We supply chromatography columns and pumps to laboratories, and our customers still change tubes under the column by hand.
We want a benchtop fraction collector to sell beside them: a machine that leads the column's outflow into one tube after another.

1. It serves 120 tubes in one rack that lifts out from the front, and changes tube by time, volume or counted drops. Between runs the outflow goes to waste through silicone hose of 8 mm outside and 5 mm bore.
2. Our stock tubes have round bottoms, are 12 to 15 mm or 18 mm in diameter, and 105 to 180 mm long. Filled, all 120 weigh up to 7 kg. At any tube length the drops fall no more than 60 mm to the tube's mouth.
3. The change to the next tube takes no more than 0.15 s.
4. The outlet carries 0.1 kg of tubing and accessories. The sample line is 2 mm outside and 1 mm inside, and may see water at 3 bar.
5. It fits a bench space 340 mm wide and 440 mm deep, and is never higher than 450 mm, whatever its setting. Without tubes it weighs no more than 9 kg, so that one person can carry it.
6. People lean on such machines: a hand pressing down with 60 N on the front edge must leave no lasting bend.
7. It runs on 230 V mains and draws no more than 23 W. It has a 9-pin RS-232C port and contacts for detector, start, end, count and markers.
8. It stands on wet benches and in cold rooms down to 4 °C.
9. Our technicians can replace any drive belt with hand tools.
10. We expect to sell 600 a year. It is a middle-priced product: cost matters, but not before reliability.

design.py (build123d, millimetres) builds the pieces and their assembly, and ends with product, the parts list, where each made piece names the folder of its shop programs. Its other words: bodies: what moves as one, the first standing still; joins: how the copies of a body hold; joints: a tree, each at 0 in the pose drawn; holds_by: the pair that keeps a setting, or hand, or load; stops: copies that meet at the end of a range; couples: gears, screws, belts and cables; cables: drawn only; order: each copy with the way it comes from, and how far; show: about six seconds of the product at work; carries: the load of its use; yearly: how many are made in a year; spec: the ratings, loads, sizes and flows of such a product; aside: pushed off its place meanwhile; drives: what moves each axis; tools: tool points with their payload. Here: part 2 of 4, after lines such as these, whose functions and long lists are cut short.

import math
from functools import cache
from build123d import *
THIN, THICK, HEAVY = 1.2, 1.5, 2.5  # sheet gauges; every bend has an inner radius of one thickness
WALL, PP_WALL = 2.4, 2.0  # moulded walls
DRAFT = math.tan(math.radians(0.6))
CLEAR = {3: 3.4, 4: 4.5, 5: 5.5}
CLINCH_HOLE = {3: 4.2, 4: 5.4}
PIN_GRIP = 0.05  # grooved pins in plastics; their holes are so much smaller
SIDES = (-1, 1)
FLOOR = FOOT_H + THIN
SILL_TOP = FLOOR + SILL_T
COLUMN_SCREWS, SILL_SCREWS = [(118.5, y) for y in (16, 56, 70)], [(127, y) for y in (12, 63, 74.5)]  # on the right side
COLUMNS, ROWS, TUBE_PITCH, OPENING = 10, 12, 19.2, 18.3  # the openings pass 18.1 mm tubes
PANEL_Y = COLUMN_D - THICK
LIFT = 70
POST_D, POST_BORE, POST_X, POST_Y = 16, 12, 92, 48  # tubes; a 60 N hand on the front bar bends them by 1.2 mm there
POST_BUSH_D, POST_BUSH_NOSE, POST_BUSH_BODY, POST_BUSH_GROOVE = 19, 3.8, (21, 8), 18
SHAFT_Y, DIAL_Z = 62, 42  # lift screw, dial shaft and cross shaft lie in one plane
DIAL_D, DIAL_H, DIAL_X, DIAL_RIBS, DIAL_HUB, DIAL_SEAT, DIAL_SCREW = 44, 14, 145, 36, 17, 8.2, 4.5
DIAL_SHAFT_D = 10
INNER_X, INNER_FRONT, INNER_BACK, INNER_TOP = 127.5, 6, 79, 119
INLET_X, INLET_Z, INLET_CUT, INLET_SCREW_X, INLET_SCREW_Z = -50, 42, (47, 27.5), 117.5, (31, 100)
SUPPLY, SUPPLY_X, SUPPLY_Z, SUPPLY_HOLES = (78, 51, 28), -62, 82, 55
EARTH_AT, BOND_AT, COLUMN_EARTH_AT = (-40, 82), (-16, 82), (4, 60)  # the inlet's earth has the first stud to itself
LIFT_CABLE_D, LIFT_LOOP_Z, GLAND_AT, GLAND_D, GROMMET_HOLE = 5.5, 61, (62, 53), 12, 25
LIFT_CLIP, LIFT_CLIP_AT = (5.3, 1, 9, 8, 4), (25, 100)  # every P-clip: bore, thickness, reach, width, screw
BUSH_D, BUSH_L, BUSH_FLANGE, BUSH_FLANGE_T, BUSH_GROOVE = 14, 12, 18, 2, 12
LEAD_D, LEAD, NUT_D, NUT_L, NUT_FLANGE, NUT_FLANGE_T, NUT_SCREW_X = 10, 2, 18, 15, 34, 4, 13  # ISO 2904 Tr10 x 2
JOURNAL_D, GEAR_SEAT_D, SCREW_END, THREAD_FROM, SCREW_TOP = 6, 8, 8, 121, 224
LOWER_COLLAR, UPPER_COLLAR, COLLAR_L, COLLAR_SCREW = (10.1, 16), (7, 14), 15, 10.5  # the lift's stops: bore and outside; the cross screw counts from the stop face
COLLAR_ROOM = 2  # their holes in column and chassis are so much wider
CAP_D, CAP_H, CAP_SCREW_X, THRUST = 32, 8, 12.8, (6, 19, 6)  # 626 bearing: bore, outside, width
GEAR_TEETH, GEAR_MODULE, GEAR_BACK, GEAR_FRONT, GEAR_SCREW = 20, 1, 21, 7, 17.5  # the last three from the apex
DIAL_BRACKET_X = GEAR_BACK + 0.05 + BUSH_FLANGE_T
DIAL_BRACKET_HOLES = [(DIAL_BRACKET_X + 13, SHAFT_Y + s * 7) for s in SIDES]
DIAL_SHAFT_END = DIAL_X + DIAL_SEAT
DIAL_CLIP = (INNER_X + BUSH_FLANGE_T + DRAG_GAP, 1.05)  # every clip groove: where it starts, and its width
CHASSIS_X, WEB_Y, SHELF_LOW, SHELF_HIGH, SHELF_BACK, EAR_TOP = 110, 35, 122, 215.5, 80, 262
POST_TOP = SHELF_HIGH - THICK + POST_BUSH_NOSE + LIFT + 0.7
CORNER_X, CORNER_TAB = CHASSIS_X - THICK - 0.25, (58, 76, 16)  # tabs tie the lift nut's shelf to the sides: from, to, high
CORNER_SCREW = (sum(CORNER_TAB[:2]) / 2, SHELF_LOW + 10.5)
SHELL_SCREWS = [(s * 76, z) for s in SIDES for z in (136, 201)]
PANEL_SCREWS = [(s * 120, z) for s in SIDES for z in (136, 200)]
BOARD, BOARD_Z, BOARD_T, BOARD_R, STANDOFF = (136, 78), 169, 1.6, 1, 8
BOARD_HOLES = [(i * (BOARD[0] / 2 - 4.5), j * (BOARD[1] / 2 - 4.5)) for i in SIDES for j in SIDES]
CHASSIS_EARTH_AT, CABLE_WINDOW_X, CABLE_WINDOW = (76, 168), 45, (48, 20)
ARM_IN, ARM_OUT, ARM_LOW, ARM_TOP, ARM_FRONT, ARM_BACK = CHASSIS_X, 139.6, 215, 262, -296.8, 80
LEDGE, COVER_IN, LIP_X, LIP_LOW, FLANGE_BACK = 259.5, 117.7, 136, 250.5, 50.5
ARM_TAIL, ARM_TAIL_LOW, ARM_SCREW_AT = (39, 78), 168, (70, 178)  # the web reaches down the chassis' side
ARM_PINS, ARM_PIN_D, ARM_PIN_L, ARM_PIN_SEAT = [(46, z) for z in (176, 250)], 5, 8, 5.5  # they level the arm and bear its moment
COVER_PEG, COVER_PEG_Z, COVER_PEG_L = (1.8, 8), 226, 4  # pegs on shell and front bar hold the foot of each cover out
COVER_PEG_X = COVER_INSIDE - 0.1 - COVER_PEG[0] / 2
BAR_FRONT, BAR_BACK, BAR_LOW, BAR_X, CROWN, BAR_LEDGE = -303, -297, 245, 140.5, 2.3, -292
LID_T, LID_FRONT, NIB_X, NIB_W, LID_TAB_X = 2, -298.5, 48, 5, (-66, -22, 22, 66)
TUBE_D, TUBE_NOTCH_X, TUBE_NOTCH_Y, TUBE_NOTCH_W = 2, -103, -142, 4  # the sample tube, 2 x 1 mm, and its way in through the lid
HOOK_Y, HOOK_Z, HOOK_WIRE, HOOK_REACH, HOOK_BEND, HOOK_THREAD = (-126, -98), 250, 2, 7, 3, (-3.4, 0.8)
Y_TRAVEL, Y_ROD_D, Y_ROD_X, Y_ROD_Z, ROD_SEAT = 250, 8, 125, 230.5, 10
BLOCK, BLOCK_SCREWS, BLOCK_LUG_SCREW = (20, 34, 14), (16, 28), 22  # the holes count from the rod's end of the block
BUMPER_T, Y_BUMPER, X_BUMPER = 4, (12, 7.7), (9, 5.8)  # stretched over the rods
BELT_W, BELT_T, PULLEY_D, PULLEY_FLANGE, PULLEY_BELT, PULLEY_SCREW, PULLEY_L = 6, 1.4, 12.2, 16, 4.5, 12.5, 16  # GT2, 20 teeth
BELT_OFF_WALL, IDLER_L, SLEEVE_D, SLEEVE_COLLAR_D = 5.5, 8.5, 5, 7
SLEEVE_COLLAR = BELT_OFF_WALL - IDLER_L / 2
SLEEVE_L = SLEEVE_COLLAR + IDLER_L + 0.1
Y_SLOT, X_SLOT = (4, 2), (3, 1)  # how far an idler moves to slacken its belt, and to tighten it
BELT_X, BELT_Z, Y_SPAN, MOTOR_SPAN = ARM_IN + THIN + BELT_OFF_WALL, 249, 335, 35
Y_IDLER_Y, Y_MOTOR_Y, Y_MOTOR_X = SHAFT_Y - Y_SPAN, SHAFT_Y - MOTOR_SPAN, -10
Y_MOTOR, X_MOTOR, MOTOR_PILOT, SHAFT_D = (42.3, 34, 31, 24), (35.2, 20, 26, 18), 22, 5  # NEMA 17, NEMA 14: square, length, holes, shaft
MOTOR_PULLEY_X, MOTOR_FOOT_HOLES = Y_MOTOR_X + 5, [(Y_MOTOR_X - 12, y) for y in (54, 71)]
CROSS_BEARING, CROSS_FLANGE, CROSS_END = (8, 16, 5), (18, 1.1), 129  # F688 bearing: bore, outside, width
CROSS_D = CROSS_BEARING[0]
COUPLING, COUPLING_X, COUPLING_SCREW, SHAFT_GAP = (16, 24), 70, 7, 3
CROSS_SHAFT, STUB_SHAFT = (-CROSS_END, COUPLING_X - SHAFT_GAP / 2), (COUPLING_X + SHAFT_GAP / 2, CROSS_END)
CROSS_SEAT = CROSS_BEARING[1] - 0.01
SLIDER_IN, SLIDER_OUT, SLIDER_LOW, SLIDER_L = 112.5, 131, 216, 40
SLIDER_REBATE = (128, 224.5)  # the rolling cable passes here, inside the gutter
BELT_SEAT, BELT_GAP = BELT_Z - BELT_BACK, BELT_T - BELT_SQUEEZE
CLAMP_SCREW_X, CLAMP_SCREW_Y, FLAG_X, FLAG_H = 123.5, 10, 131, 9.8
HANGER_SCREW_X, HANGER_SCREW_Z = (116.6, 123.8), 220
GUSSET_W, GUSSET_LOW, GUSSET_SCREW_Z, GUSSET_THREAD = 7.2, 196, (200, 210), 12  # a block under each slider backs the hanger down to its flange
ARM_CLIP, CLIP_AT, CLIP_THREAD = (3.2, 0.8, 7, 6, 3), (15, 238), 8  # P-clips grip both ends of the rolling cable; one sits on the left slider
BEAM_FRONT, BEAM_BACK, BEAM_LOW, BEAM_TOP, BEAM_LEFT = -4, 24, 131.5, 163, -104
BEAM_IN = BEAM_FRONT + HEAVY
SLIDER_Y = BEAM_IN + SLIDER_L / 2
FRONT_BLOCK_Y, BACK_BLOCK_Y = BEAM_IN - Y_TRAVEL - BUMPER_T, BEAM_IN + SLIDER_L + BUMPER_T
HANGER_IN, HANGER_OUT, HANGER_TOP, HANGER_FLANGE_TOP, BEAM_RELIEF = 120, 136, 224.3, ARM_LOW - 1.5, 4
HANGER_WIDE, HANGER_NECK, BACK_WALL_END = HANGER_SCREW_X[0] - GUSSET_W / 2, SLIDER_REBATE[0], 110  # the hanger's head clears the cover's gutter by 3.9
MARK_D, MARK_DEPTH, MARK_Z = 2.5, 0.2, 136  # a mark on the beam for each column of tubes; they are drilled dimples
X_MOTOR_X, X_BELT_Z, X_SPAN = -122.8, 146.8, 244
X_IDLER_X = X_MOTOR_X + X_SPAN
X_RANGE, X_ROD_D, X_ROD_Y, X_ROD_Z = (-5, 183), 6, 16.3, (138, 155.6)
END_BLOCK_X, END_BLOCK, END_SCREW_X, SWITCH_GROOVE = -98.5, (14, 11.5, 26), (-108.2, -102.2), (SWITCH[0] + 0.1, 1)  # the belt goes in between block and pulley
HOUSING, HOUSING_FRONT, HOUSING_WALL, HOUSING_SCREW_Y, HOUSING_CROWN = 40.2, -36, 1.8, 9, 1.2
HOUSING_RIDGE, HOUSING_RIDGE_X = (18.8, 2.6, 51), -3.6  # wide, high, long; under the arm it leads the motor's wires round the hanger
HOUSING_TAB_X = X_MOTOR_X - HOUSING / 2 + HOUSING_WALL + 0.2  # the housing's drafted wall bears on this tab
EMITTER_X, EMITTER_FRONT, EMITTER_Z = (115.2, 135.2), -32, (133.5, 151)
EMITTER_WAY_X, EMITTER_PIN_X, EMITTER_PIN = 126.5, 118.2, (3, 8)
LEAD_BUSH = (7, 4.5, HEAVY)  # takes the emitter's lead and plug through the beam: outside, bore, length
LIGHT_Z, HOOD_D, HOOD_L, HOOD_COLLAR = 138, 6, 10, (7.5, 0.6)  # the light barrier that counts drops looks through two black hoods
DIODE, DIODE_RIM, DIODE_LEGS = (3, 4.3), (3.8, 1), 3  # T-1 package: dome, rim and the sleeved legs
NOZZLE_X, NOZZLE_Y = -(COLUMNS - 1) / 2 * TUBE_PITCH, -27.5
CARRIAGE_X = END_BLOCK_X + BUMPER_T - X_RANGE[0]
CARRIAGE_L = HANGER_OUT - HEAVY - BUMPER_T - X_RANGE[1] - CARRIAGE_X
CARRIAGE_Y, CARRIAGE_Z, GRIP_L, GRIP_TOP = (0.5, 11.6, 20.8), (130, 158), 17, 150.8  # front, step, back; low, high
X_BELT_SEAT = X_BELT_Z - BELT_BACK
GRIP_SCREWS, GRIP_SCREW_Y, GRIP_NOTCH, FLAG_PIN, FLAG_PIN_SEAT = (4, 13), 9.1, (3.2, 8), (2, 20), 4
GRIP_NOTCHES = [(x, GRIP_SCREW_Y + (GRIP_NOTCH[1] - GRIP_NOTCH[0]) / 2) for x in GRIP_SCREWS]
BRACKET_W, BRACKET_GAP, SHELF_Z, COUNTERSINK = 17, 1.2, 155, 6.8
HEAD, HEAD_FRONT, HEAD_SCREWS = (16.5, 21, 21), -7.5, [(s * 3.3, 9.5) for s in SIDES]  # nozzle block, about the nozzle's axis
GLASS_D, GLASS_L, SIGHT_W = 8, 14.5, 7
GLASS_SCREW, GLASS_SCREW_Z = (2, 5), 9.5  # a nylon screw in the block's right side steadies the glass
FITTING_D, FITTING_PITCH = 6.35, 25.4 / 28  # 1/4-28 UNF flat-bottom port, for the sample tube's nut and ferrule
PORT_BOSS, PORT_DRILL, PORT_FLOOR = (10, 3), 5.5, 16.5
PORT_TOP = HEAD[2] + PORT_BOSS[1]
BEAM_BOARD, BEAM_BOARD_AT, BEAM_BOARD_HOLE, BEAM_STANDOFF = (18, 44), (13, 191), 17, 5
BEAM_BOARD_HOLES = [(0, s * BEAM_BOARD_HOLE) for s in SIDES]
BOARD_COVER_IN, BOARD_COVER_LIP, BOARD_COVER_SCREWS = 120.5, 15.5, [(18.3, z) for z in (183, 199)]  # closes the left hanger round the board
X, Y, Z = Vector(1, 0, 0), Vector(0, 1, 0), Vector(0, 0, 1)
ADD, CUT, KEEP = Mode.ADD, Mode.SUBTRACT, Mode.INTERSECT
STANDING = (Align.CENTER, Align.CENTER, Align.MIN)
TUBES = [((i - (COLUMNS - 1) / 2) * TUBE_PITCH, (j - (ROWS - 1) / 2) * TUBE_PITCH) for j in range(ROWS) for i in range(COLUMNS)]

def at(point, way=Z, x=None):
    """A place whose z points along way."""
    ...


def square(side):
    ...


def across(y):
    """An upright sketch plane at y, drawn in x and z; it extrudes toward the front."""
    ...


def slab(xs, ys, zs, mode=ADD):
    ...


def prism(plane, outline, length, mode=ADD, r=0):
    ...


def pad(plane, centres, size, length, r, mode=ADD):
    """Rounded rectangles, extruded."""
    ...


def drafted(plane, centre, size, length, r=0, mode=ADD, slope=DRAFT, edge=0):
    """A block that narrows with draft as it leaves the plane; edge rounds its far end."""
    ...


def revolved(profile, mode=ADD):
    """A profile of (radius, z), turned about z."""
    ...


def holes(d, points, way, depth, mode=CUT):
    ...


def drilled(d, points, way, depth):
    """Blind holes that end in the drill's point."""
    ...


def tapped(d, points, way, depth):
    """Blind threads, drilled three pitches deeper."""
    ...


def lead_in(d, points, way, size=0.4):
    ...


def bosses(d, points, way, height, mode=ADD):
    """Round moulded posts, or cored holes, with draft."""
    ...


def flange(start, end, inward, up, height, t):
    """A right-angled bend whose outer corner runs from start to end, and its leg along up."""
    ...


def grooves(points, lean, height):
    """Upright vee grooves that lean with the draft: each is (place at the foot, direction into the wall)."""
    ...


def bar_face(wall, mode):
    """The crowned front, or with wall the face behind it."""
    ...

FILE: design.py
def bar_outline(wall, top):
    x, leg = BAR_X - wall, ARM_IN + wall
    outline = [(-x, ARM_LOW + wall), (-leg, ARM_LOW + wall), (-leg, BAR_LOW + wall), (leg, BAR_LOW + wall), (leg, ARM_LOW + wall), (x, ARM_LOW + wall), (x, top), (-x, top)]
    with BuildSketch(across(BAR_BACK)) as sketch:
        Polygon(*outline, align=None)
        fillet(sketch.vertices(), 1 if wall else 2)
    extrude(sketch.sketch, BAR_BACK - BAR_FRONT + 1, dir=-Y, taper=1)


@cache
def bar_body():
    with BuildPart() as bar:
        bar_outline(0, ARM_TOP)
        for s in SIDES:
            drafted(across(BAR_BACK), (s * NIB_X, ARM_TOP), (NIB_W, 3), 5, r=0.6)
        bar_face(0, KEEP)
        for x, _ in TUBES[:COLUMNS]:  # a pointer for each column of tubes
            prism(across(BAR_FRONT + 1.5), [(x - 2, BAR_LOW + 4), (x + 2, BAR_LOW + 4), (x, BAR_LOW + 1.5)], 1.7)
    return bar.part


BAR_SCREWS = [(s * Y_ROD_X, FRONT_BLOCK_Y - BLOCK_LUG_SCREW, Y_ROD_Z - BLOCK[2] / 2 - 2.3) for s in SIDES]


def make_front_bar(drilled_lugs=True):
    with BuildPart() as room:
        bar_outline(2, LEDGE - 2)
        bar_face(WALL, KEEP)
    with BuildPart() as bar:
        add(bar_body())
        add(room.part, mode=CUT)
        slab((-COVER_IN, COVER_IN), (LID_FRONT - 0.2, BAR_BACK), (LEDGE, ARM_TOP + 3), CUT)
        drafted(across(BAR_BACK - 0.5), (0, LEDGE - 1), (2 * ARM_IN - 1, 2), BAR_BACK - 0.5 - BAR_LEDGE)
        root, face = BAR_FRONT + 2.2, FRONT_BLOCK_Y - BLOCK[1] - 0.5
        for x, y, z in BAR_SCREWS:  # a fork round each rod block: screwed below, resting above, with a web between
            drafted(across(root), (x, z + 1.1), (11, 2.6), root - y - 4)
            drafted(across(root), (x, Y_ROD_Z + BLOCK[2] / 2 + 1.2), (11, 2.2), root - face - 5)
            drafted(across(root), (x, Y_ROD_Z), (1.6, BLOCK[2] + 2), root - face)
        for s in SIDES:  # pegs for the arm covers
            drafted(across(root), (s * COVER_PEG_X, COVER_PEG_Z), COVER_PEG, root - ARM_FRONT - COVER_PEG_L, edge=0.6)
        if drilled_lugs:
            holes(CLEAR[3], [(x, y, z - 1) for x, y, z in BAR_SCREWS], Z, 4)
    return bar.part


LID, LID_R = (2 * COVER_IN - 0.6, -0.5 - LID_FRONT), 1
LID_NOTCH_AT, LID_NOTCH = (-LID[0] / 2, TUBE_NOTCH_Y - LID_FRONT - LID[1] / 2), (LID[0] + 2 * TUBE_NOTCH_X, TUBE_NOTCH_W)


def make_lid():
    with BuildPart() as lid:
        pad(Plane.XY, [(0, 0)], LID, LID_T, LID_R)
        pad(Plane.XY, [LID_NOTCH_AT], LID_NOTCH, LID_T, TUBE_NOTCH_W / 2, CUT)
    return lid.part


def make_tube_hook():
    """Carries the sample tube along the left arm; its M2 end screws into the channel, and a nut locks it."""
    with BuildPart() as hook:
        with BuildLine():
            FilletPolyline((HOOK_THREAD[0], 0, 0), (HOOK_REACH, 0, 0), (HOOK_REACH, 0, HOOK_REACH), radius=HOOK_BEND)
        with BuildSketch(Plane.YZ.offset(HOOK_THREAD[0])):
            Circle(HOOK_WIRE / 2)
        sweep()
    return hook.part


# ---------------------------------------------------------------- lift
@cache
def dial_body():
    with BuildPart() as dial:
        Cone(DIAL_D / 2, DIAL_D / 2 - 2 * DRAFT * DIAL_H, DIAL_H, align=STANDING)
        chamfer(dial.edges().filter_by(GeomType.CIRCLE).sort_by(Axis.Z)[-1], 1.2)
        spokes = [X.rotate(Axis.Z, 360 * (k + 0.5) / DIAL_RIBS) for k in range(DIAL_RIBS)]
        grooves([(way * DIAL_D / 2 - Z * 0.5, -way) for way in spokes], 2 * DRAFT, DIAL_H)
        dimples(0)
    return dial.part


def dimples(wall):
    for y, r in ((13.5, 11), (-13.5, 7)):
        with Locations(at((0, y, DIAL_H + r - 1.7), X)):
            Sphere(r + wall, mode=CUT)


def make_dial(machined=True):
    with BuildPart() as room:
        Cone(DIAL_D / 2 - WALL, DIAL_D / 2 - WALL - 2 * DRAFT * DIAL_H, DIAL_H - WALL, align=STANDING)
        fillet(room.faces().sort_by(Axis.Z)[-1].edges(), 0.8)
        dimples(WALL - 0.4)
    with BuildPart() as dial:
        add(dial_body())
        add(room.part, mode=CUT)
        bosses(DIAL_HUB, [(0, 0, DIAL_H - WALL)], -Z, DIAL_H - WALL)
        bosses(DIAL_SHAFT_D - 0.1, [(0, 0, 0)], Z, DIAL_H - WALL, CUT)
        if machined:  # the reamed seat, the cross screw's thread in both walls of the hub, and its way in
            holes(DIAL_SHAFT_D, [(0, 0, 0)], Z, DIAL_SEAT)
            lead_in(DIAL_SHAFT_D, [(0, 0, 0)], Z)
            holes(3, [(-DIAL_HUB / 2 - 1, 0, DIAL_SCREW)], X, DIAL_HUB + 2)
            holes(CLEAR[3], [(DIAL_D / 2, 0, DIAL_SCREW)], -X, 2 * WALL)
    return dial.part


def make_inner_column():
    t, side, front = THICK, INNER_X - 2 * THICK, INNER_FRONT + 2 * THICK
    low, back = SILL_TOP + 2 * t, INNER_BACK - 2 * t
    with BuildPart() as column:
        slab((-side, side), (front, back), (INNER_TOP - t, INNER_TOP))
        flange((t - side, INNER_FRONT, INNER_TOP), (side - t, INNER_FRONT, INNER_TOP), Y, -Z, INNER_TOP - FLOOR - 0.5, t)
        holes(2 * t, [(s * side, front, INNER_TOP) for s in SIDES], -Z, t)
        for s in SIDES:
            x = s * INNER_X
            flange((x, front + t, INNER_TOP), (x, back, INNER_TOP), -s * X, -Z, INNER_TOP - low, t)
            flange((x, front + t, SILL_TOP), (x, back, SILL_TOP), Z, -s * X, 21, t)
            flange((x, INNER_BACK, low + 3), (x, INNER_BACK, INNER_TOP - 12), -Y, -s * X, 17, t)
            holes(CLINCH_HOLE[4], [(s * out, y, SILL_TOP) for out, y in COLUMN_SCREWS], Z, t)
            holes(CLINCH_HOLE[3], [(s * INLET_SCREW_X, INNER_BACK, z) for z in INLET_SCREW_Z], -Y, t)
        holes(POST_D, [(s * POST_X, POST_Y, INNER_TOP) for s in SIDES], -Z, t)
        holes(LOWER_COLLAR[1] + COLLAR_ROOM, [(0, SHAFT_Y, INNER_TOP)], -Z, t)
        holes(GROMMET_HOLE, [(*GLAND_AT, INNER_TOP)], -Z, t)
        holes(BUSH_D, [(INNER_X, SHAFT_Y, DIAL_Z)], -X, t)
        holes(CLEAR[3], [(SUPPLY_X + s * SUPPLY_HOLES / 2, INNER_FRONT, SUPPLY_Z) for s in SIDES], Y, t)
        holes(4, [(x, INNER_FRONT, z) for x, z in (COLUMN_EARTH_AT, LIFT_CLIP_AT)], Y, t)
        pad(across(INNER_FRONT), [(x, 32) for x in range(-100, -19, 10)], (3, 20), -t, 1.5, CUT)  # vents under the supply
    return column.part


def make_inlet_panel():
    face, low, top = across(INNER_BACK + THIN), FLOOR + 3, INNER_TOP
    with BuildPart() as panel:
        pad(face, [(0, (low + top) / 2)], (2 * INNER_X - 2, top - low), THIN, 2)
        pad(face, [(INLET_X, INLET_Z)], INLET_CUT, THIN, 0.8, CUT)
        pad(face, [(x, 102) for x in range(-100, -29, 10)], (3, 20), THIN, 1.5, CUT)
        holes(CLEAR[3], [(s * INLET_SCREW_X, INNER_BACK, z) for s in SIDES for z in INLET_SCREW_Z], Y, THIN)
        holes(4, [(x, INNER_BACK, z) for x, z in (EARTH_AT, BOND_AT)], Y, THIN)
    return panel.part


def make_dial_bracket():
    t, x, half = THICK, DIAL_BRACKET_X, 13
    with BuildPart() as bracket:
        pad(Plane.YZ.offset(x), [(SHAFT_Y, DIAL_Z)], (2 * half, 2 * half), t, 4)
        slab((x, x + t), (SHAFT_Y - half, SHAFT_Y + half), (FLOOR + 2 * t, DIAL_Z))
        flange((x, SHAFT_Y - half, FLOOR), (x, SHAFT_Y + half, FLOOR), Z, X, 20, t)
        holes(BUSH_D, [(x, SHAFT_Y, DIAL_Z)], X, t)
        holes(CLINCH_HOLE[3], [(*point, FLOOR) for point in DIAL_BRACKET_HOLES], Z, t)
    return bracket.part


def rod(d, length, edge=0.5):
    revolved([(0, 0), (d / 2 - edge, 0), (d / 2, edge), (d / 2, length - edge), (d / 2 - edge, length), (0, length)])


def groove(d, z, width):
    revolved([(d / 2, z), (d, z), (d, z + width), (d / 2, z + width)], CUT)


POST_L, POST_FIT = POST_TOP - FLOOR, POST_D - 0.04
PLUG_SEAT, PLUG_L = 12.5, 12
PLUG_FIT = PLUG_SEAT + 0.04


def make_post():
    with BuildPart() as post:
        rod(POST_FIT, POST_L)
        Hole(POST_BORE / 2)
        holes(PLUG_SEAT, [(0, 0, 0)], Z, PLUG_L)
        lead_in(PLUG_SEAT, [(0, 0, 0)], Z, 0.3)
    return post.part


def make_post_plug():
    """Pressed into the post's lower end, for the screw from under the pan."""
    with BuildPart() as plug:
        rod(PLUG_FIT, PLUG_L, 0.3)
        Hole(5 / 2)
    return plug.part


POST_BUSH_FIT, POST_BUSH_CLIP = POST_BUSH_D + 0.03, (THICK + 0.05, 1.25)


def make_post_bush():
    """Its body lies between the chassis' shelves; its nose is pressed through one, and kept by a ring."""
    r, (outside, length), nose = POST_BUSH_FIT / 2, POST_BUSH_BODY, POST_BUSH_NOSE
    with BuildPart() as bush:
        revolved([(POST_D / 2, -length), (outside / 2, -length), (outside / 2, -0.3), (outside / 2 - 0.3, 0), (r, 0), (r, nose - 0.3), (r - 0.3, nose), (POST_D / 2, nose)])
        groove(POST_BUSH_GROOVE, *POST_BUSH_CLIP)
        lead_in(POST_D, [(0, 0, nose)], -Z)
        lead_in(POST_D, [(0, 0, -length)], Z)
    return bush.part


BUSH_FIT, BUSH_NOSE = BUSH_D + 0.03, BUSH_L - BUSH_FLANGE_T
BUSH_CLIP = (THICK + 0.05, 1.35)


def make_bush():
    """Pressed into sheet up to its flange and kept by a clip; guides the dial shaft."""
    with BuildPart() as bush:
        revolved([(DIAL_SHAFT_D / 2, -BUSH_FLANGE_T), (BUSH_FLANGE / 2, -BUSH_FLANGE_T), (BUSH_FLANGE / 2, 0), (BUSH_FIT / 2, 0),
                  (BUSH_FIT / 2, BUSH_NOSE - 0.5), (BUSH_FIT / 2 - 0.5, BUSH_NOSE), (DIAL_SHAFT_D / 2, BUSH_NOSE)])
        groove(BUSH_GROOVE, *BUSH_CLIP)
        lead_in(DIAL_SHAFT_D, [(0, 0, BUSH_NOSE)], -Z)
        lead_in(DIAL_SHAFT_D, [(0, 0, -BUSH_FLANGE_T)], Z)
    return bush.part


JOURNAL_TOP, GEAR_SHOULDER = FLOOR + THRUST[2], DIAL_Z - GEAR_FRONT
GEAR_SEAT_FIT, SCREW_CLIP, RELIEF = GEAR_SEAT_D - 0.03, (FLOOR - 0.75, 0.75), (7.2, 5)
FLAT_W, FLAT_DEPTH, SCREW_CENTRE = 6, 0.5, 3
NUT_PILOT, NUT_Z = (NUT_D - 0.2, THICK - 0.1), SHELF_LOW + THICK
STOPS = (NUT_Z - NUT_PILOT[1], NUT_Z + NUT_L + LIFT)
COLLAR_HOLES, CROSS_HOLE = [z + s * COLLAR_SCREW for z, s in zip(STOPS, SIDES)], 3.1
COLLAR_SEAT_FIT, THREAD_LEAD_IN = UPPER_COLLAR[0] - 0.04, 1.3


def make_lift_screw():
    j, g, r, seat = JOURNAL_D / 2, GEAR_SEAT_FIT / 2, LEAD_D / 2, COLLAR_SEAT_FIT / 2
    with BuildPart() as screw:
        revolved([(0, SCREW_END), (j - 0.3, SCREW_END), (j, SCREW_END + 0.3), (j, JOURNAL_TOP), (g - 0.3, JOURNAL_TOP), (g, JOURNAL_TOP + 0.3),
                  (g, GEAR_SHOULDER), (r, GEAR_SHOULDER), (r, STOPS[1] - THREAD_LEAD_IN), (r - THREAD_LEAD_IN, STOPS[1]), (seat, STOPS[1]),
                  (seat, SCREW_TOP - 0.5), (seat - 0.5, SCREW_TOP), (0, SCREW_TOP)])
        groove(5, *SCREW_CLIP)
        groove(RELIEF[0], THREAD_FROM - RELIEF[1], RELIEF[1])
        holes(CROSS_HOLE, [(0, -r, z) for z in COLLAR_HOLES], Y, LEAD_D)
        revolved([(0, SCREW_TOP), (SCREW_CENTRE / 2, SCREW_TOP), (0, SCREW_TOP - SCREW_CENTRE / 2 * math.sqrt(3))], CUT)  # centre hole
        z = DIAL_Z - GEAR_SCREW
        slab((-5, 5), (g - FLAT_DEPTH, 5), (z - FLAT_W / 2, z + FLAT_W / 2), CUT)
    return screw.part


COLLAR_EDGE = 0.4


def stop_collar(bore, outside):
    """The stop face is z = 0; the cross screw runs along x, in the threads of both walls."""
    with BuildPart() as collar:
        rod(outside, COLLAR_L, COLLAR_EDGE)
        Hole(bore / 2)
        lead_in(bore, [(0, 0, 0)], Z, COLLAR_EDGE)
        holes(3, [(-outside / 2, 0, COLLAR_SCREW)], X, outside)
    return collar.part


def make_lower_collar():
    return stop_collar(*LOWER_COLLAR)


def make_upper_collar():
    return stop_collar(*UPPER_COLLAR)


def make_lift_nut():
    (pilot, drop), r = NUT_PILOT, LEAD_D / 2
    with BuildPart() as nut:
        revolved([(r, -drop), (pilot / 2 - 0.3, -drop), (pilot / 2, 0.3 - drop), (pilot / 2, 0), (NUT_FLANGE / 2, 0), (NUT_FLANGE / 2, NUT_FLANGE_T),
                  (NUT_D / 2, NUT_FLANGE_T), (NUT_D / 2, NUT_L - 0.5), (NUT_D / 2 - 0.5, NUT_L), (r, NUT_L)])
        holes(3, [(s * NUT_SCREW_X, 0, 0) for s in SIDES], Z, NUT_FLANGE_T)
    return nut.part


CAP_BORE = 15


def make_bearing_cap():
    seat = THRUST[1] / 2
    with BuildPart() as cap:
        revolved([(seat + 0.4, 0), (CAP_D / 2, 0), (CAP_D / 2, CAP_H), (CAP_BORE / 2, CAP_H), (CAP_BORE / 2, THRUST[2]), (seat, THRUST[2]), (seat, 0.4)])
        holes(3, [(s * CAP_SCREW_X, 0, 0) for s in SIDES], Z, CAP_H)
    return cap.part


DIAL_SHAFT_FIT = DIAL_SHAFT_D - 0.04


def make_dial_shaft():
    """Along z, from the gear's apex."""
    g, r, end = GEAR_SEAT_FIT / 2, DIAL_SHAFT_FIT / 2, DIAL_SHAFT_END
    with BuildPart() as shaft:
        revolved([(0, GEAR_FRONT), (g - 0.5, GEAR_FRONT), (g, GEAR_FRONT + 0.5), (g, GEAR_BACK), (r - 0.3, GEAR_BACK), (r, GEAR_BACK + 0.3), (r, end - 0.5), (r - 0.5, end), (0, end)])
        groove(8, *DIAL_CLIP)
        slab((g - FLAT_DEPTH, 6), (-6, 6), (GEAR_SCREW - FLAT_W / 2, GEAR_SCREW + FLAT_W / 2), CUT)
        holes(CROSS_HOLE, [(-DIAL_SHAFT_D, 0, DIAL_X + DIAL_SCREW)], X, 2 * DIAL_SHAFT_D)
    return shaft.part


def make_chassis():
    t, side, start = THICK, CHASSIS_X - 2 * THICK, WEB_Y + 2 * THICK
    low, high = SHELF_LOW + 2 * t, SHELF_HIGH - 2 * t
    with BuildPart() as chassis:
        slab((-side, side), (WEB_Y, WEB_Y + t), (low, high))
        for z, inward, half in ((SHELF_LOW, Z, CORNER_X - 2 * t), (SHELF_HIGH, -Z, side - t)):
            flange((-half, WEB_Y, z), (half, WEB_Y, z), inward, Y, SHELF_BACK - WEB_Y, t)
            holes(POST_BUSH_D, [(s * POST_X, POST_Y, z) for s in SIDES], inward, t)
        holes(2 * t, [(s * side, WEB_Y, z) for s in SIDES for z in (low, high)], Y, t)
        for s in SIDES:
            x = s * CHASSIS_X
            flange((x, WEB_Y, low + t), (x, WEB_Y, high - t), -s * X, Y, PANEL_Y - 2 * t - WEB_Y, t)
            slab((x, x - s * t), (start + 1, PANEL_Y - 2 * t), (high - t, EAR_TOP))
            flange((x - s * t, PANEL_Y, low + 4), (x - s * t, PANEL_Y, high - 5), -Y, s * X, 19, t)
            holes(CLEAR[4], [(x, BACK_BLOCK_Y + y, Y_ROD_Z) for y in BLOCK_SCREWS], -s * X, t)
            holes(CLINCH_HOLE[4], [(x, *ARM_SCREW_AT)], -s * X, t)
            holes(ARM_PIN_SEAT, [(x, *point) for point in ARM_PINS], -s * X, t)
            holes(CROSS_SEAT, [(x, SHAFT_Y, BELT_Z)], -s * X, t)
            flange(*[(s * CORNER_X, y, SHELF_LOW) for y in CORNER_TAB[:2]], -s * X, Z, CORNER_TAB[2], t)
            holes(CLEAR[3], [(x, *CORNER_SCREW)], -s * X, t)
            holes(CLINCH_HOLE[3], [(s * CORNER_X, *CORNER_SCREW)], -s * X, t)
        holes(CLINCH_HOLE[3], [(x, PANEL_Y, z) for x, z in PANEL_SCREWS], -Y, t)
        holes(CLEAR[3], [(x, WEB_Y, z) for x, z in SHELL_SCREWS], Y, t)
        holes(CLINCH_HOLE[3], [(x, WEB_Y, BOARD_Z + z) for x, z in BOARD_HOLES], Y, t)
        holes(4, [(CHASSIS_EARTH_AT[0], WEB_Y, CHASSIS_EARTH_AT[1])], Y, t)
        holes(NUT_D, [(0, SHAFT_Y, SHELF_LOW)], Z, t)
        holes(CLEAR[3], [(s * NUT_SCREW_X, SHAFT_Y, SHELF_LOW) for s in SIDES], Z, t)
        holes(GLAND_D + 0.3, [(*GLAND_AT, SHELF_LOW)], Z, t)
        holes(UPPER_COLLAR[1] + COLLAR_ROOM, [(0, SHAFT_Y, SHELF_HIGH)], -Z, t)
        holes(CLINCH_HOLE[3], [(*point, SHELF_HIGH) for point in MOTOR_FOOT_HOLES], -Z, t)
        pad(Plane.XY.offset(SHELF_HIGH), [(s * CABLE_WINDOW_X * (1 if s > 0 else 1.15), SHAFT_Y) for s in SIDES], (CABLE_WINDOW[0] - 4, CABLE_WINDOW[1]), -t, 5, CUT)
    return chassis.part


# ---------------------------------------------------------------- beam drive
def make_motor_bracket():
    t, x, half = THICK, Y_MOTOR_X, Y_MOTOR[0] / 2
    y0, y1, low = Y_MOTOR_Y + half - 1, SHELF_BACK - 2, SHELF_HIGH + 2 * THICK
    outline = [(Y_MOTOR_Y - half, BELT_Z + half), (Y_MOTOR_Y - half, BELT_Z - half), (y0 - 8, BELT_Z - half), (y0, low + 2), (y0, low), (y1, low),
               (y1, low + 8), (Y_MOTOR_Y + half + 3, BELT_Z - 8), (Y_MOTOR_Y + half, BELT_Z + half)]
    with BuildPart() as bracket:
        prism(Plane.YZ.offset(x), outline, t)
        flange((x + t, y0, SHELF_HIGH), (x + t, y1, SHELF_HIGH), Z, -X, 20, t)
        holes(MOTOR_PILOT + 0.3, [(x, Y_MOTOR_Y, BELT_Z)], X, t)
        holes(CLEAR[3], [(x, Y_MOTOR_Y + y, BELT_Z + z) for y, z in square(Y_MOTOR[2])], X, t)
        pad(Plane.XY.offset(SHELF_HIGH), MOTOR_FOOT_HOLES, (3.4, 6), t, 1.7, CUT)  # slots tension the motor's belt
    return bracket.part


CROSS_GROOVE, CROSS_CLIP = 6, (CHASSIS_X + CROSS_FLANGE[1] + 0.05, 0.75)
CROSS_FLATS = [s * (BELT_X - PULLEY_BELT + PULLEY_SCREW) for s in SIDES] + [MOTOR_PULLEY_X + PULLEY_SCREW] + [COUPLING_X + s * COUPLING_SCREW for s in SIDES]
CROSS_GROOVES = (-sum(CROSS_CLIP), CROSS_CLIP[0])

def shaft_length(start, end):
    with BuildPart() as shaft:
        r = CROSS_D / 2
        revolved([(0, start), (r - 0.4, start), (r, start + 0.4), (r, end - 0.4), (r - 0.4, end), (0, end)])
        for z in CROSS_GROOVES:
            if start < z < end:
                groove(CROSS_GROOVE, z, CROSS_CLIP[1])
        for z in CROSS_FLATS:
            if start < z < end:
                slab((r - FLAT_DEPTH, 5), (-5, 5), (z - FLAT_W / 2, z + FLAT_W / 2), CUT)
    return shaft.part


def make_cross_shaft():
    return shaft_length(*CROSS_SHAFT)


def make_stub_shaft():
    return shaft_length(*STUB_SHAFT)


BLOCK_X = (ARM_IN + THIN - Y_ROD_X, ARM_IN + THIN - Y_ROD_X + BLOCK[0])


def make_rod_block():
    """Holds one end of a beam rod on the arm's web; the origin is the mouth of the rod's seat."""
    with BuildPart() as block:
        slab(BLOCK_X, (0, BLOCK[1]), (-BLOCK[2] / 2, BLOCK[2] / 2))
        drilled(Y_ROD_D, [(0, 0, 0)], Y, ROD_SEAT + 0.2)
        lead_in(Y_ROD_D, [(0, 0, 0)], Y)
        holes(4, [(BLOCK_X[0], y, 0) for y in BLOCK_SCREWS], X, BLOCK[0])
        holes(3, [(0, BLOCK_LUG_SCREW, -BLOCK[2] / 2)], Z, BLOCK[2])
    return block.part


Y_ROD_L, Y_ROD_FIT = BACK_BLOCK_Y - FRONT_BLOCK_Y + 2 * ROD_SEAT, Y_ROD_D - 0.04


def make_y_rod():
    with BuildPart() as y_rod:
        rod(Y_ROD_FIT, Y_ROD_L)
    return y_rod.part


def ring(outside, bore, length):
    with BuildPart() as part:
        Cylinder(outside / 2, length, align=STANDING)
        Hole(bore / 2)
    return part.part


def make_y_bumper():
    return ring(*Y_BUMPER, BUMPER_T)


SLIDER_X, SLIDER_Z = (SLIDER_IN - Y_ROD_X, SLIDER_OUT - Y_ROD_X), (SLIDER_LOW - Y_ROD_Z, BELT_SEAT + BELT_GAP - Y_ROD_Z)
SEAT_EDGE, HANGER_THREAD = BELT_X + BELT_W / 2 + 0.3 - Y_ROD_X, 10
REBATE_X, REBATE_Z = SLIDER_REBATE[0] - Y_ROD_X, SLIDER_REBATE[1] - Y_ROD_Z
CLIP_SCREW, GUSSET_SCREW = (SLIDER_X[1], CLIP_AT[0], CLIP_AT[1] - Y_ROD_Z), (HANGER_SCREW_X[0] - Y_ROD_X, 0, SLIDER_Z[0])


def make_slider():
    """Runs on a beam rod; the same piece serves both arms, turned end for end."""
    half, top = SLIDER_L / 2, SLIDER_Z[1]
    with BuildPart() as slider:
        slab(SLIDER_X, (-half, half), SLIDER_Z)
        slab((SLIDER_X[0], SEAT_EDGE), (-half, half), (top - BELT_GAP, top), CUT)
        slab((REBATE_X, SLIDER_X[1]), (-half, half), (SLIDER_Z[0], REBATE_Z), CUT)
        tapped(3, [CLIP_SCREW], -X, CLIP_THREAD)
        tapped(3, [GUSSET_SCREW], Z, GUSSET_THREAD)
        holes(Y_ROD_D, [(0, -half, 0)], Y, SLIDER_L)
        for s in SIDES:
            lead_in(Y_ROD_D, [(0, s * half, 0)], -s * Y)
            tapped(3, [(x - Y_ROD_X, s * half, HANGER_SCREW_Z - Y_ROD_Z) for x in HANGER_SCREW_X], -s * Y, HANGER_THREAD)
        holes(3, [(CLAMP_SCREW_X - Y_ROD_X, s * CLAMP_SCREW_Y, top) for s in SIDES], -Z, top - 1)
    return slider.part


GUSSET = (GUSSET_W, BEAM_BACK - BEAM_IN, SLIDER_LOW - GUSSET_LOW)
GUSSET_HOLE, GUSSET_THREADS = (0, SLIDER_Y - BEAM_IN, 0), [(0, 0, z - GUSSET_LOW) for z in GUSSET_SCREW_Z]


def make_gusset():
    """Screwed under the slider and behind the hanger, it carries the beam's moment past the hanger's flat head."""
    with BuildPart() as gusset:
        Box(*GUSSET, align=(Align.CENTER, Align.MIN, Align.MIN))
        holes(3.2, [GUSSET_HOLE], Z, GUSSET[2])
        tapped(3, GUSSET_THREADS, Y, HANGER_THREAD)
    return gusset.part


def make_belt_clamp():
    """Squeezes the belt on the slider; its upright edge is the home switch's flag."""
    t, half, x = THICK, SLIDER_L / 2, FLAG_X - Y_ROD_X
    with BuildPart() as clamp:
        slab((SLIDER_X[0], x - 2 * t), (-half, half), (0, t))
        flange((x, -half, 0), (x, half, 0), -X, Z, FLAG_H, t)
        holes(3.2, [(CLAMP_SCREW_X - Y_ROD_X, s * CLAMP_SCREW_Y, 0) for s in SIDES], Z, t)
    return clamp.part


SLEEVE_FIT, SLEEVE_BORE = SLEEVE_D - 0.03, 3.2


def make_idler_sleeve():
    """The idler's axle; its collar is clamped to the slotted wall."""
    r, collar = SLEEVE_FIT / 2, SLEEVE_COLLAR_D / 2
    with BuildPart() as sleeve:
        revolved([(SLEEVE_BORE / 2, 0), (collar, 0), (collar, SLEEVE_COLLAR), (r, SLEEVE_COLLAR), (r, SLEEVE_L - 0.3), (r - 0.3, SLEEVE_L), (SLEEVE_BORE / 2, SLEEVE_L)])
    return sleeve.part


# ---------------------------------------------------------------- beam and carriage
X_PILOT_HOLE, LEAD_BUSH_HOLE = MOTOR_PILOT + 0.5, LEAD_BUSH[0] + 0.2


MARKS = [(x, BEAM_FRONT, MARK_Z) for x, _ in TUBES[:COLUMNS]]


def make_beam(marked=True):
    """Channel, motor plate and both hangers, folded from one blank."""
    t, half, bend = HEAVY, X_MOTOR[0] / 2, BEAM_TOP - 2 * HEAVY
    left, edge, right = HOUSING_TAB_X, HANGER_OUT - 2 * t, HANGER_IN - BEAM_RELIEF
    low, high = X_BELT_Z - half, X_BELT_Z + half
    head = [(edge, HANGER_FLANGE_TOP), (HANGER_NECK, HANGER_FLANGE_TOP), (HANGER_NECK, HANGER_TOP), (HANGER_WIDE, HANGER_TOP), (HANGER_WIDE, GUSSET_LOW),
            (HANGER_IN, GUSSET_LOW - HANGER_IN + HANGER_WIDE)]
    outline = [(left + 4, low), (BEAM_LEFT - 5, low), (BEAM_LEFT - 1.2, low + 3.8), (BEAM_LEFT + 1, low + 3.8), (BEAM_LEFT + 1, BEAM_LOW), (edge, BEAM_LOW),
               *head, (HANGER_IN, bend - 1), (right, bend - 1), (right, bend),
               (BEAM_LEFT, bend), (BEAM_LEFT, bend - 1), (BEAM_LEFT - t, bend - 1), (BEAM_LEFT - t, high - t), (BEAM_LEFT - 5, high), (-HANGER_IN, high),
               *[(-x, z) for x, z in head[::-1]], (-edge, high), (left + 4, high), (left, high - 4),
               (left, X_BELT_Z + 8.5), (left + 2 * t, X_BELT_Z + 8.5), (left + 2 * t, X_BELT_Z - 8.5), (left, X_BELT_Z - 8.5), (left, low + 4)]
    hanger_screws = [(x, HANGER_SCREW_Z) for x in HANGER_SCREW_X] + [(HANGER_SCREW_X[0], z) for z in GUSSET_SCREW_Z]
    with BuildPart() as beam:
        prism(across(BEAM_IN), outline, t)
        holes(BEAM_RELIEF, [(right + BEAM_RELIEF / 2, BEAM_FRONT, bend - 1)], Y, t)  # round reliefs spare the hangers' roots and heads
        holes(t, [(BEAM_LEFT - t / 2, BEAM_FRONT, bend - 1)], Y, t)
        holes(edge - HANGER_NECK, [(s * (edge + HANGER_NECK) / 2, BEAM_FRONT, HANGER_FLANGE_TOP) for s in SIDES], Y, t)
        flange((BEAM_LEFT, BEAM_FRONT, BEAM_TOP), (right, BEAM_FRONT, BEAM_TOP), -Z, Y, BEAM_BACK - BEAM_FRONT - 2 * t, t)
        flange((BEAM_LEFT, BEAM_BACK, BEAM_TOP), (BACK_WALL_END, BEAM_BACK, BEAM_TOP), -Y, -Z, BEAM_TOP - BEAM_LOW - 1, t)
        if marked:
            drilled(MARK_D, MARKS, Y, MARK_DEPTH)
        # Hanger flanges, the tabs for housing and end block, and all holes
        slab((END_SCREW_X[0] - 3.5, BEAM_LEFT), (BEAM_BACK - t, BEAM_BACK), (X_BELT_Z - 7, X_BELT_Z + 7))
        flange((HANGER_OUT, BEAM_FRONT, BEAM_LOW), (HANGER_OUT, BEAM_FRONT, HANGER_FLANGE_TOP), -X, Y, BEAM_BACK - BEAM_FRONT, t)
        flange((-HANGER_OUT, BEAM_FRONT, high + 3.5), (-HANGER_OUT, BEAM_FRONT, HANGER_FLANGE_TOP), X, Y, BEAM_BACK - BEAM_FRONT - THIN, t)
        flange((left, BEAM_FRONT, X_BELT_Z - 6), (left, BEAM_FRONT, X_BELT_Z + 6), X, Y, 19, t)
        holes(X_PILOT_HOLE, [(X_MOTOR_X, BEAM_FRONT, X_BELT_Z)], Y, t)
        screws = [(X_MOTOR_X + x, X_BELT_Z + z) for x, z in square(X_MOTOR[2])] + [(-x, z) for x, z in hanger_screws]
        holes(3.2, [(x, BEAM_FRONT, z) for x, z in screws], Y, t)
        pad(across(BEAM_IN), hanger_screws, (4.4, 3.2), t, 1.6, CUT)  # the right slider is set to the rods' spacing
        slots = [(x - (X_SLOT[0] - X_SLOT[1]) / 2, z) for x, z in ((X_IDLER_X, X_BELT_Z), (EMITTER_PIN_X, LIGHT_Z))]
        pad(across(BEAM_IN), slots, (sum(X_SLOT) + 3.2, 3.2), t, 1.6, CUT)  # the idler tensions the belt
        holes(LEAD_BUSH_HOLE, [(EMITTER_WAY_X, BEAM_FRONT, LIGHT_Z)], Y, t)
        holes(3.2, [(x, BEAM_BACK, X_BELT_Z) for x in END_SCREW_X], -Y, t)
        holes(3.2, [(HANGER_OUT, X_ROD_Y, z) for z in X_ROD_Z], -X, t)
        holes(CLINCH_HOLE[3], [(left, HOUSING_SCREW_Y, X_BELT_Z)], X, t)
        holes(CLINCH_HOLE[3], [(-HANGER_OUT, BEAM_BOARD_AT[0], BEAM_BOARD_AT[1] + s * BEAM_BOARD_HOLE) for s in SIDES], X, t)
        holes(CLINCH_HOLE[3], [(-HANGER_OUT, *point) for point in BOARD_COVER_SCREWS], X, t)
    return beam.part


BOARD_COVER_X, BOARD_COVER_BACK = (-HANGER_OUT - THIN, -BOARD_COVER_IN), BEAM_BACK + 0.1 + THIN
BOARD_COVER_Z = (X_BELT_Z + HOUSING / 2 + HOUSING_RIDGE[1] + 0.3, HANGER_FLANGE_TOP)


def make_board_cover():
    # Makes a closed box of the left hanger; its back reaches down behind the pulley
    t, back, (outer, inner), (low, top), plate = THIN, BOARD_COVER_BACK, BOARD_COVER_X, BOARD_COVER_Z, (X_MOTOR_X - HOUSING / 2, END_BLOCK_X - END_BLOCK[0])
    with BuildPart() as cover:
        slab((outer + 2 * t, inner - 2 * t), (back - t, back), (X_BELT_Z, top))
        pad(across(back), [(sum(plate) / 2, X_BELT_Z)], (plate[1] - plate[0], HOUSING), t, 1.8)
        flange((inner, back, low), (inner, back, top), -X, -Y, back - BEAM_IN - 0.2, t)
        flange((outer, back, low), (outer, back, top), X, -Y, back - BOARD_COVER_LIP, t)
        holes(3.2, [(outer, *point) for point in BOARD_COVER_SCREWS], X, t)
    return cover.part


HOUSING_L = BEAM_BACK - HOUSING_FRONT
HOUSING_SCREW, HOUSING_EYE = (-HOUSING / 2, 0, BEAM_BACK - HOUSING_SCREW_Y), (HOUSING / 2, LIGHT_Z - X_BELT_Z, BEAM_BACK - NOZZLE_Y)


def crowned_box(wall, r, edge):
    """The housing's box, or with wall the room in it; its front is crowned like the front bar."""
    half, length = HOUSING / 2, HOUSING_L - wall
    with BuildPart(mode=Mode.PRIVATE) as box:
        drafted(Plane.XY, (0, 0), (HOUSING - 2 * wall, HOUSING - 2 * wall), length + 1, r=r)
        with BuildSketch(Plane.YZ) as side:
            with BuildLine():
                ThreePointArc((-half - 1, length - HOUSING_CROWN), (0, length), (half + 1, length - HOUSING_CROWN))
                Polyline((half + 1, length - HOUSING_CROWN), (half + 1, 0), (-half - 1, 0), (-half - 1, length - HOUSING_CROWN))
            make_face()
        extrude(side.sketch, HOUSING, both=True, mode=KEEP)
        fillet(box.faces().sort_by(Axis.Z)[-1].edges(), edge)
    return box.part


@cache
def housing_body():
    """The origin is on the motor's axis, at the open end; z points to the front."""
    with BuildPart() as housing:
        add(crowned_box(0, 1.8, 1.2))
        drafted(Plane.XY, (HOUSING_RIDGE_X, HOUSING / 2), (HOUSING_RIDGE[0], 2 * HOUSING_RIDGE[1]), HOUSING_RIDGE[2], r=1.2, edge=1)
    return housing.part


def make_motor_housing(side_holes=True):
    inside, reach = HOUSING - 2 * HOUSING_WALL, BEAM_BACK - BEAM_FRONT + 0.2
    with BuildPart() as housing:
        add(housing_body())
        add(crowned_box(HOUSING_WALL, 0.8, 0.6), mode=CUT)
        drafted(Plane.XY, (HOUSING_RIDGE_X, inside / 2), (HOUSING_RIDGE[0] - 2 * HOUSING_WALL, 2 * HOUSING_RIDGE[1]), HOUSING_RIDGE[2] - HOUSING_WALL, r=0.5, mode=CUT)
        drafted(Plane.XY, (HOUSING / 2, 0), (8, 2 * (BEAM_TOP - X_BELT_Z) + 1.3), reach, mode=CUT)
        # Slot for the hanger, holes for the screw and the light barrier
        drafted(Plane.XY, (-(HANGER_IN + HANGER_OUT) / 2 - X_MOTOR_X, HOUSING / 2), (HANGER_OUT - HANGER_IN + 1.2, 8), reach, mode=CUT)
        if side_holes:
            holes(CLEAR[3], [HOUSING_SCREW], X, 4)
            holes(HOOD_D, [HOUSING_EYE], -X, 4)
    return housing.part


EMITTER = (EMITTER_X[1] - EMITTER_X[0], EMITTER_Z[1] - EMITTER_Z[0], BEAM_FRONT - EMITTER_FRONT)
EMITTER_R, EMITTER_THREAD, EMITTER_PIN_SEAT, EMITTER_SEAT, EMITTER_WAY_D = 1.2, 14, 6, 15, 5.5
EMITTER_MID = (sum(EMITTER_X) / 2, sum(EMITTER_Z) / 2)
EMITTER_SCREW = (X_IDLER_X - EMITTER_MID[0], X_BELT_Z - EMITTER_MID[1], 0)
EMITTER_PIN_AT = (EMITTER_PIN_X - EMITTER_MID[0], LIGHT_Z - EMITTER_MID[1], 0)
EMITTER_WAY = (EMITTER_WAY_X - EMITTER_MID[0], LIGHT_Z - EMITTER_MID[1], 0)
EMITTER_EYE = (-EMITTER[0] / 2, LIGHT_Z - EMITTER_MID[1], BEAM_FRONT - NOZZLE_Y)


def make_emitter_block():
    """The origin is the middle of the face on the beam; z points to the front."""
    with BuildPart() as block:
        pad(Plane.XY, [(0, 0)], EMITTER[:2], EMITTER[2], EMITTER_R)
        chamfer(block.faces().sort_by(Axis.Z)[-1].edges(), 0.5)
        # Holes for the idler's screw, a pin, the emitter and its lead
        tapped(3, [EMITTER_SCREW], Z, EMITTER_THREAD)
        drilled(EMITTER_PIN[0] - PIN_GRIP, [EMITTER_PIN_AT], Z, EMITTER_PIN_SEAT)
        drilled(EMITTER_WAY_D, [EMITTER_WAY], Z, EMITTER_EYE[2])
        drilled(HOOD_D, [EMITTER_EYE], X, EMITTER_SEAT)
    return block.part


HOOD_FIT, HOOD_BORE, HOOD_END = HOOD_D - 0.04, DIODE[0] + 0.05, HOOD_L - HOOD_COLLAR[1]


def make_sensor_hood():
    # Keeps room light off the diode that is glued into its far end; the collar's seat is z = 0
    r, collar, proud = HOOD_FIT / 2, HOOD_COLLAR[0] / 2, HOOD_COLLAR[1]
    with BuildPart() as hood:
        revolved([(HOOD_BORE / 2, -proud), (collar, -proud), (collar, 0), (r, 0), (r, HOOD_END - 0.4), (r - 0.4, HOOD_END), (HOOD_BORE / 2, HOOD_END)])
    return hood.part


END_BLOCK_Y = (BEAM_BACK - HEAVY - END_BLOCK[1] - X_ROD_Y, BEAM_BACK - HEAVY - X_ROD_Y)
END_BLOCK_R, END_SEATS = 2, [(0, 0, z - X_BELT_Z) for z in X_ROD_Z]


def make_end_block():
    # Holds the left ends of the carriage rods, and in its groove the home switch
    y0, y1 = END_BLOCK_Y
    with BuildPart() as block:
        pad(Plane.YZ, [((y0 + y1) / 2, 0)], END_BLOCK[1:], -END_BLOCK[0], END_BLOCK_R)
        slab((-END_BLOCK[0], 0), (y0, y0 + SWITCH_GROOVE[1]), (-SWITCH_GROOVE[0] / 2, SWITCH_GROOVE[0] / 2), CUT)
        holes(X_ROD_D, END_SEATS, -X, END_BLOCK[0])
        lead_in(X_ROD_D, END_SEATS, -X, 0.3)
        holes(3.2, [(END_SCREW_X[0] - END_BLOCK_X, y1, 0)], -Y, END_BLOCK[1])
        holes(3, [(END_SCREW_X[1] - END_BLOCK_X, y1, 0)], -Y, END_BLOCK[1])
    return block.part


X_ROD_L, X_ROD_FIT, X_ROD_THREAD = HANGER_OUT - HEAVY - END_BLOCK_X + 12, X_ROD_D - 0.04, 7


def make_x_rod():
    with BuildPart() as x_rod:
        rod(X_ROD_FIT, X_ROD_L, 0.4)
        tapped(3, [(0, 0, 0)], Z, X_ROD_THREAD)
    return x_rod.part


def make_x_bumper():
    return ring(*X_BUMPER, BUMPER_T)


FORK_W, FORK_FLOOR = X_ROD_D + 0.05, X_ROD_Z[1] - X_ROD_D / 2 - 0.4
GRIP_EDGE = BEAM_IN + BELT_OFF_WALL + BELT_W / 2 + 0.2


def make_carriage():
    # A bore on the lower rod and a fork on the upper; the belt is gripped under its nose
    (front, step, back), (low, high) = CARRIAGE_Y, CARRIAGE_Z
    with BuildPart() as carriage:
        slab((0, CARRIAGE_L), (step, back), (0, high - low))
        slab((0, GRIP_L), (front, step), (X_BELT_SEAT - low, GRIP_TOP - low))
        slab((0, GRIP_L), (front, GRIP_EDGE), (X_BELT_SEAT - low, X_BELT_SEAT + BELT_GAP - low), CUT)
        slab((0, CARRIAGE_L), (X_ROD_Y - FORK_W / 2, X_ROD_Y + FORK_W / 2), (FORK_FLOOR - low, high - low), CUT)
        holes(X_ROD_D, [(0, X_ROD_Y, X_ROD_Z[0] - low)], X, CARRIAGE_L)
        lead_in(X_ROD_D, [(0, X_ROD_Y, X_ROD_Z[0] - low)], X, 0.3)
        holes(3, [(x, GRIP_SCREW_Y, X_BELT_SEAT - low) for x in GRIP_SCREWS], Z, GRIP_TOP - X_BELT_SEAT)
        drilled(FLAG_PIN[0] - PIN_GRIP, [(0, BEAM_IN + BELT_OFF_WALL, X_BELT_Z - low)], X, FLAG_PIN_SEAT)
    return carriage.part


def make_belt_grip():
    # Presses the belt up against the carriage
    with BuildPart() as grip:
        slab((0, GRIP_L), (CARRIAGE_Y[0], CARRIAGE_Y[1] - 0.1), (0, X_BELT_SEAT - CARRIAGE_Z[0]))
        pad(Plane.XY, GRIP_NOTCHES, GRIP_NOTCH, X_BELT_SEAT - CARRIAGE_Z[0], GRIP_NOTCH[0], CUT)
    return grip.part


BRACKET_SCREWS = [(CARRIAGE_X + x - NOZZLE_X, GRIP_SCREW_Y - NOZZLE_Y, CARRIAGE_Z[0] - HEAVY - SHELF_Z) for x in GRIP_SCREWS]


def make_nozzle_bracket(sunk=True):
    """Comes out under the beam and rises in front of it; the origin is the nozzle's axis on the shelf."""
    t, half, y = HEAVY, BRACKET_W / 2, BEAM_FRONT - BRACKET_GAP - NOZZLE_Y
    foot, right = CARRIAGE_Z[0] - t - SHELF_Z, CARRIAGE_X + GRIP_L + 1 - NOZZLE_X
    with BuildPart() as bracket:
        slab((-half, half), (HEAD_FRONT, y - 2 * t), (-t, 0))
        flange((-half, y, 0), (half, y, 0), -Y, -Z, -foot - 2 * t, t)
        flange((-half, y - t, foot), (half, y - t, foot), Z, Y, 14, t)
        pad(Plane.XY.offset(foot), [((right - half) / 2, CARRIAGE_Y[1] - NOZZLE_Y)], (right + half, 17), t, 1.5)
        holes(GLASS_D - 1.5, [(0, 0, 0)], -Z, t)
        holes(3.2, [(x, y, 0) for x, y in HEAD_SCREWS], -Z, t)
        if sunk:
            holes(3.2, BRACKET_SCREWS, Z, t)
            lead_in(3.2, BRACKET_SCREWS, Z, (COUNTERSINK - 3.2) / 2)
    return bracket.part


NOZZLE_FLANGE, NOZZLE_STEM, NOZZLE_BORE = (PORT_DRILL - 0.1, 1.5), (3, 8.5), 1  # diameter and length
NOZZLE_TOP, NOZZLE_TIP, NOZZLE_HOLE = PORT_FLOOR + NOZZLE_FLANGE[1], PORT_FLOOR - NOZZLE_STEM[1], NOZZLE_STEM[0] + 0.1
HEAD_R, HEAD_THREAD, SIGHT_R, SIGHT_BACK = 1.5, 9, 1.6, -1.5
CHAMBER_D, CHAMBER_H, SCALLOP, SIGHT_Z = GLASS_D + 0.5, GLASS_L + 0.5, (8, 6.3, 8, 7), (1.5, 15)  # scallop: diameter, floor, y, depth


def make_nozzle_block():
    width, depth, height = HEAD
    with BuildPart() as block:
        pad(Plane.XY, [(0, HEAD_FRONT + depth / 2)], (width, depth), height, HEAD_R)
        holes(PORT_BOSS[0], [(0, 0, height)], Z, PORT_BOSS[1], ADD)
        holes(CHAMBER_D, [(0, 0, 0)], Z, CHAMBER_H)
        for d, floor in ((FITTING_D, NOZZLE_TOP), (PORT_DRILL, PORT_FLOOR), (NOZZLE_HOLE, CHAMBER_H)):
            holes(d, [(0, 0, PORT_TOP)], -Z, PORT_TOP - floor)
        pad(across(HEAD_FRONT), [(0, sum(SIGHT_Z) / 2)], (SIGHT_W, SIGHT_Z[1] - SIGHT_Z[0]), HEAD_FRONT - SIGHT_BACK, SIGHT_R, CUT)
        holes(SCALLOP[0], [(s * (SCALLOP[1] + SCALLOP[0] / 2), SCALLOP[2], height) for s in SIDES], -Z, SCALLOP[3])
        tapped(3, [(x, y, 0) for x, y in HEAD_SCREWS], Z, HEAD_THREAD)
        holes(GLASS_SCREW[0], [(0, 0, GLASS_SCREW_Z)], X, width)
    return block.part


def make_nozzle():
    """Hangs by its flange in the block's port, where the sample tube's ferrule seals on it; drops form at the tip."""
    (rim, high), (stem, long) = NOZZLE_FLANGE, NOZZLE_STEM
    with BuildPart() as nozzle:
        revolved([(NOZZLE_BORE / 2, -long), (stem / 2 - 0.5, -long), (stem / 2, 1.5 - long), (stem / 2, 0), (rim / 2, 0), (rim / 2, high), (NOZZLE_BORE / 2, high)])
    return nozzle.part


def circuit_board(size, screws):
    with BuildPart() as board:
        pad(Plane.XY, [(0, 0)], size, BOARD_T, BOARD_R)
        holes(3.2, [(x, y, 0) for x, y in screws], Z, BOARD_T)
    return board.part


def make_main_board():
    return circuit_board(BOARD, BOARD_HOLES)


def make_beam_board():
    return circuit_board(BEAM_BOARD, BEAM_BOARD_HOLES)


# ---------------------------------------------------------------- bought parts
def key_socket(size, z, depth):
    with BuildSketch(Plane.XY.offset(z)) as sketch:
        RegularPolygon(size / 2, 6, major_radius=False)
    extrude(sketch.sketch, -depth, mode=CUT)


def shank(d, length):
    return [(0, -length), (0.38 * d, -length), (d / 2, 0.12 * d - length), (d / 2, 0)]


@cache
def make_button_screw(d, length):
    """ISO 7380."""
    r, h = 0.95 * d, 0.55 * d
    with BuildPart() as screw:
        revolved(shank(d, length) + [(r, 0), (r, 0.15 * h), (0.9 * r, 0.4 * h), (0.42 * r, h), (0, h)])
        key_socket(0.6 * d, h, 0.35 * d)
    return screw.part


def make_sunk_screw(d, length):
    """ISO 10642."""
    with BuildPart() as screw:
        revolved(shank(d, length)[:-1] + [(d / 2, -0.62 * d), (1.12 * d, 0), (0, 0)])
        key_socket(2 * d / 3, 0, 0.4 * d)
    return screw.part


@cache
def make_set_screw(d, length):
    """ISO 4026."""
    with BuildPart() as screw:
        revolved(shank(d, length) + [(0, 0)])
        key_socket(d / 2, 0, 0.39 * d)
    return screw.part


@cache
def make_tapping_screw(d, length):
    r, h = 0.95 * d, 0.83 * d
    with BuildPart() as screw:
        revolved([(0, -length), (0.1 * d, -length), (d / 2, 0.8 * d - length), (d / 2, 0), (r, 0), (r, 0.58 * h), (0.65 * r, h), (0, h)])
        for size in ((d, 0.2 * d), (0.2 * d, d)):
            with Locations((0, 0, h)):
                Box(*size, h, mode=CUT)
    return screw.part


def make_nut(d, flats, height, collar=0):
    """ISO 4032, or with the collar of its nylon ring ISO 10511."""
    with BuildPart() as nut:
        with BuildSketch():
            RegularPolygon(flats / 2, 6, major_radius=False)
            Circle(d / 2, mode=CUT)
        extrude(amount=height)
        if collar:
            revolved([(d / 2, height), (0.47 * flats, height), (0.4 * flats, height + collar), (d / 2, height + collar)])
    return nut.part


@cache
def make_clinch_nut(d):
    outside, height = {3: (6.3, 1.5), 4: (7.9, 2)}[d]
    with BuildPart() as nut:
        revolved([(d / 2, -0.9), (CLINCH_HOLE[d] / 2, -0.9), (CLINCH_HOLE[d] / 2, 0), (outside / 2, 0), (outside / 2, height), (d / 2, height)])
    return nut.part


def make_stud(d, length):
    with BuildPart() as stud:
        revolved([(0, 0), (d / 2, 0), (d / 2, length - 0.12 * d), (0.38 * d, length), (0, length)])
    return stud.part


def make_pin(d, length):
    # A grooved pin, drawn without its three grooves
    with BuildPart() as pin:
        rod(d, length, 0.1 * d)
    return pin.part
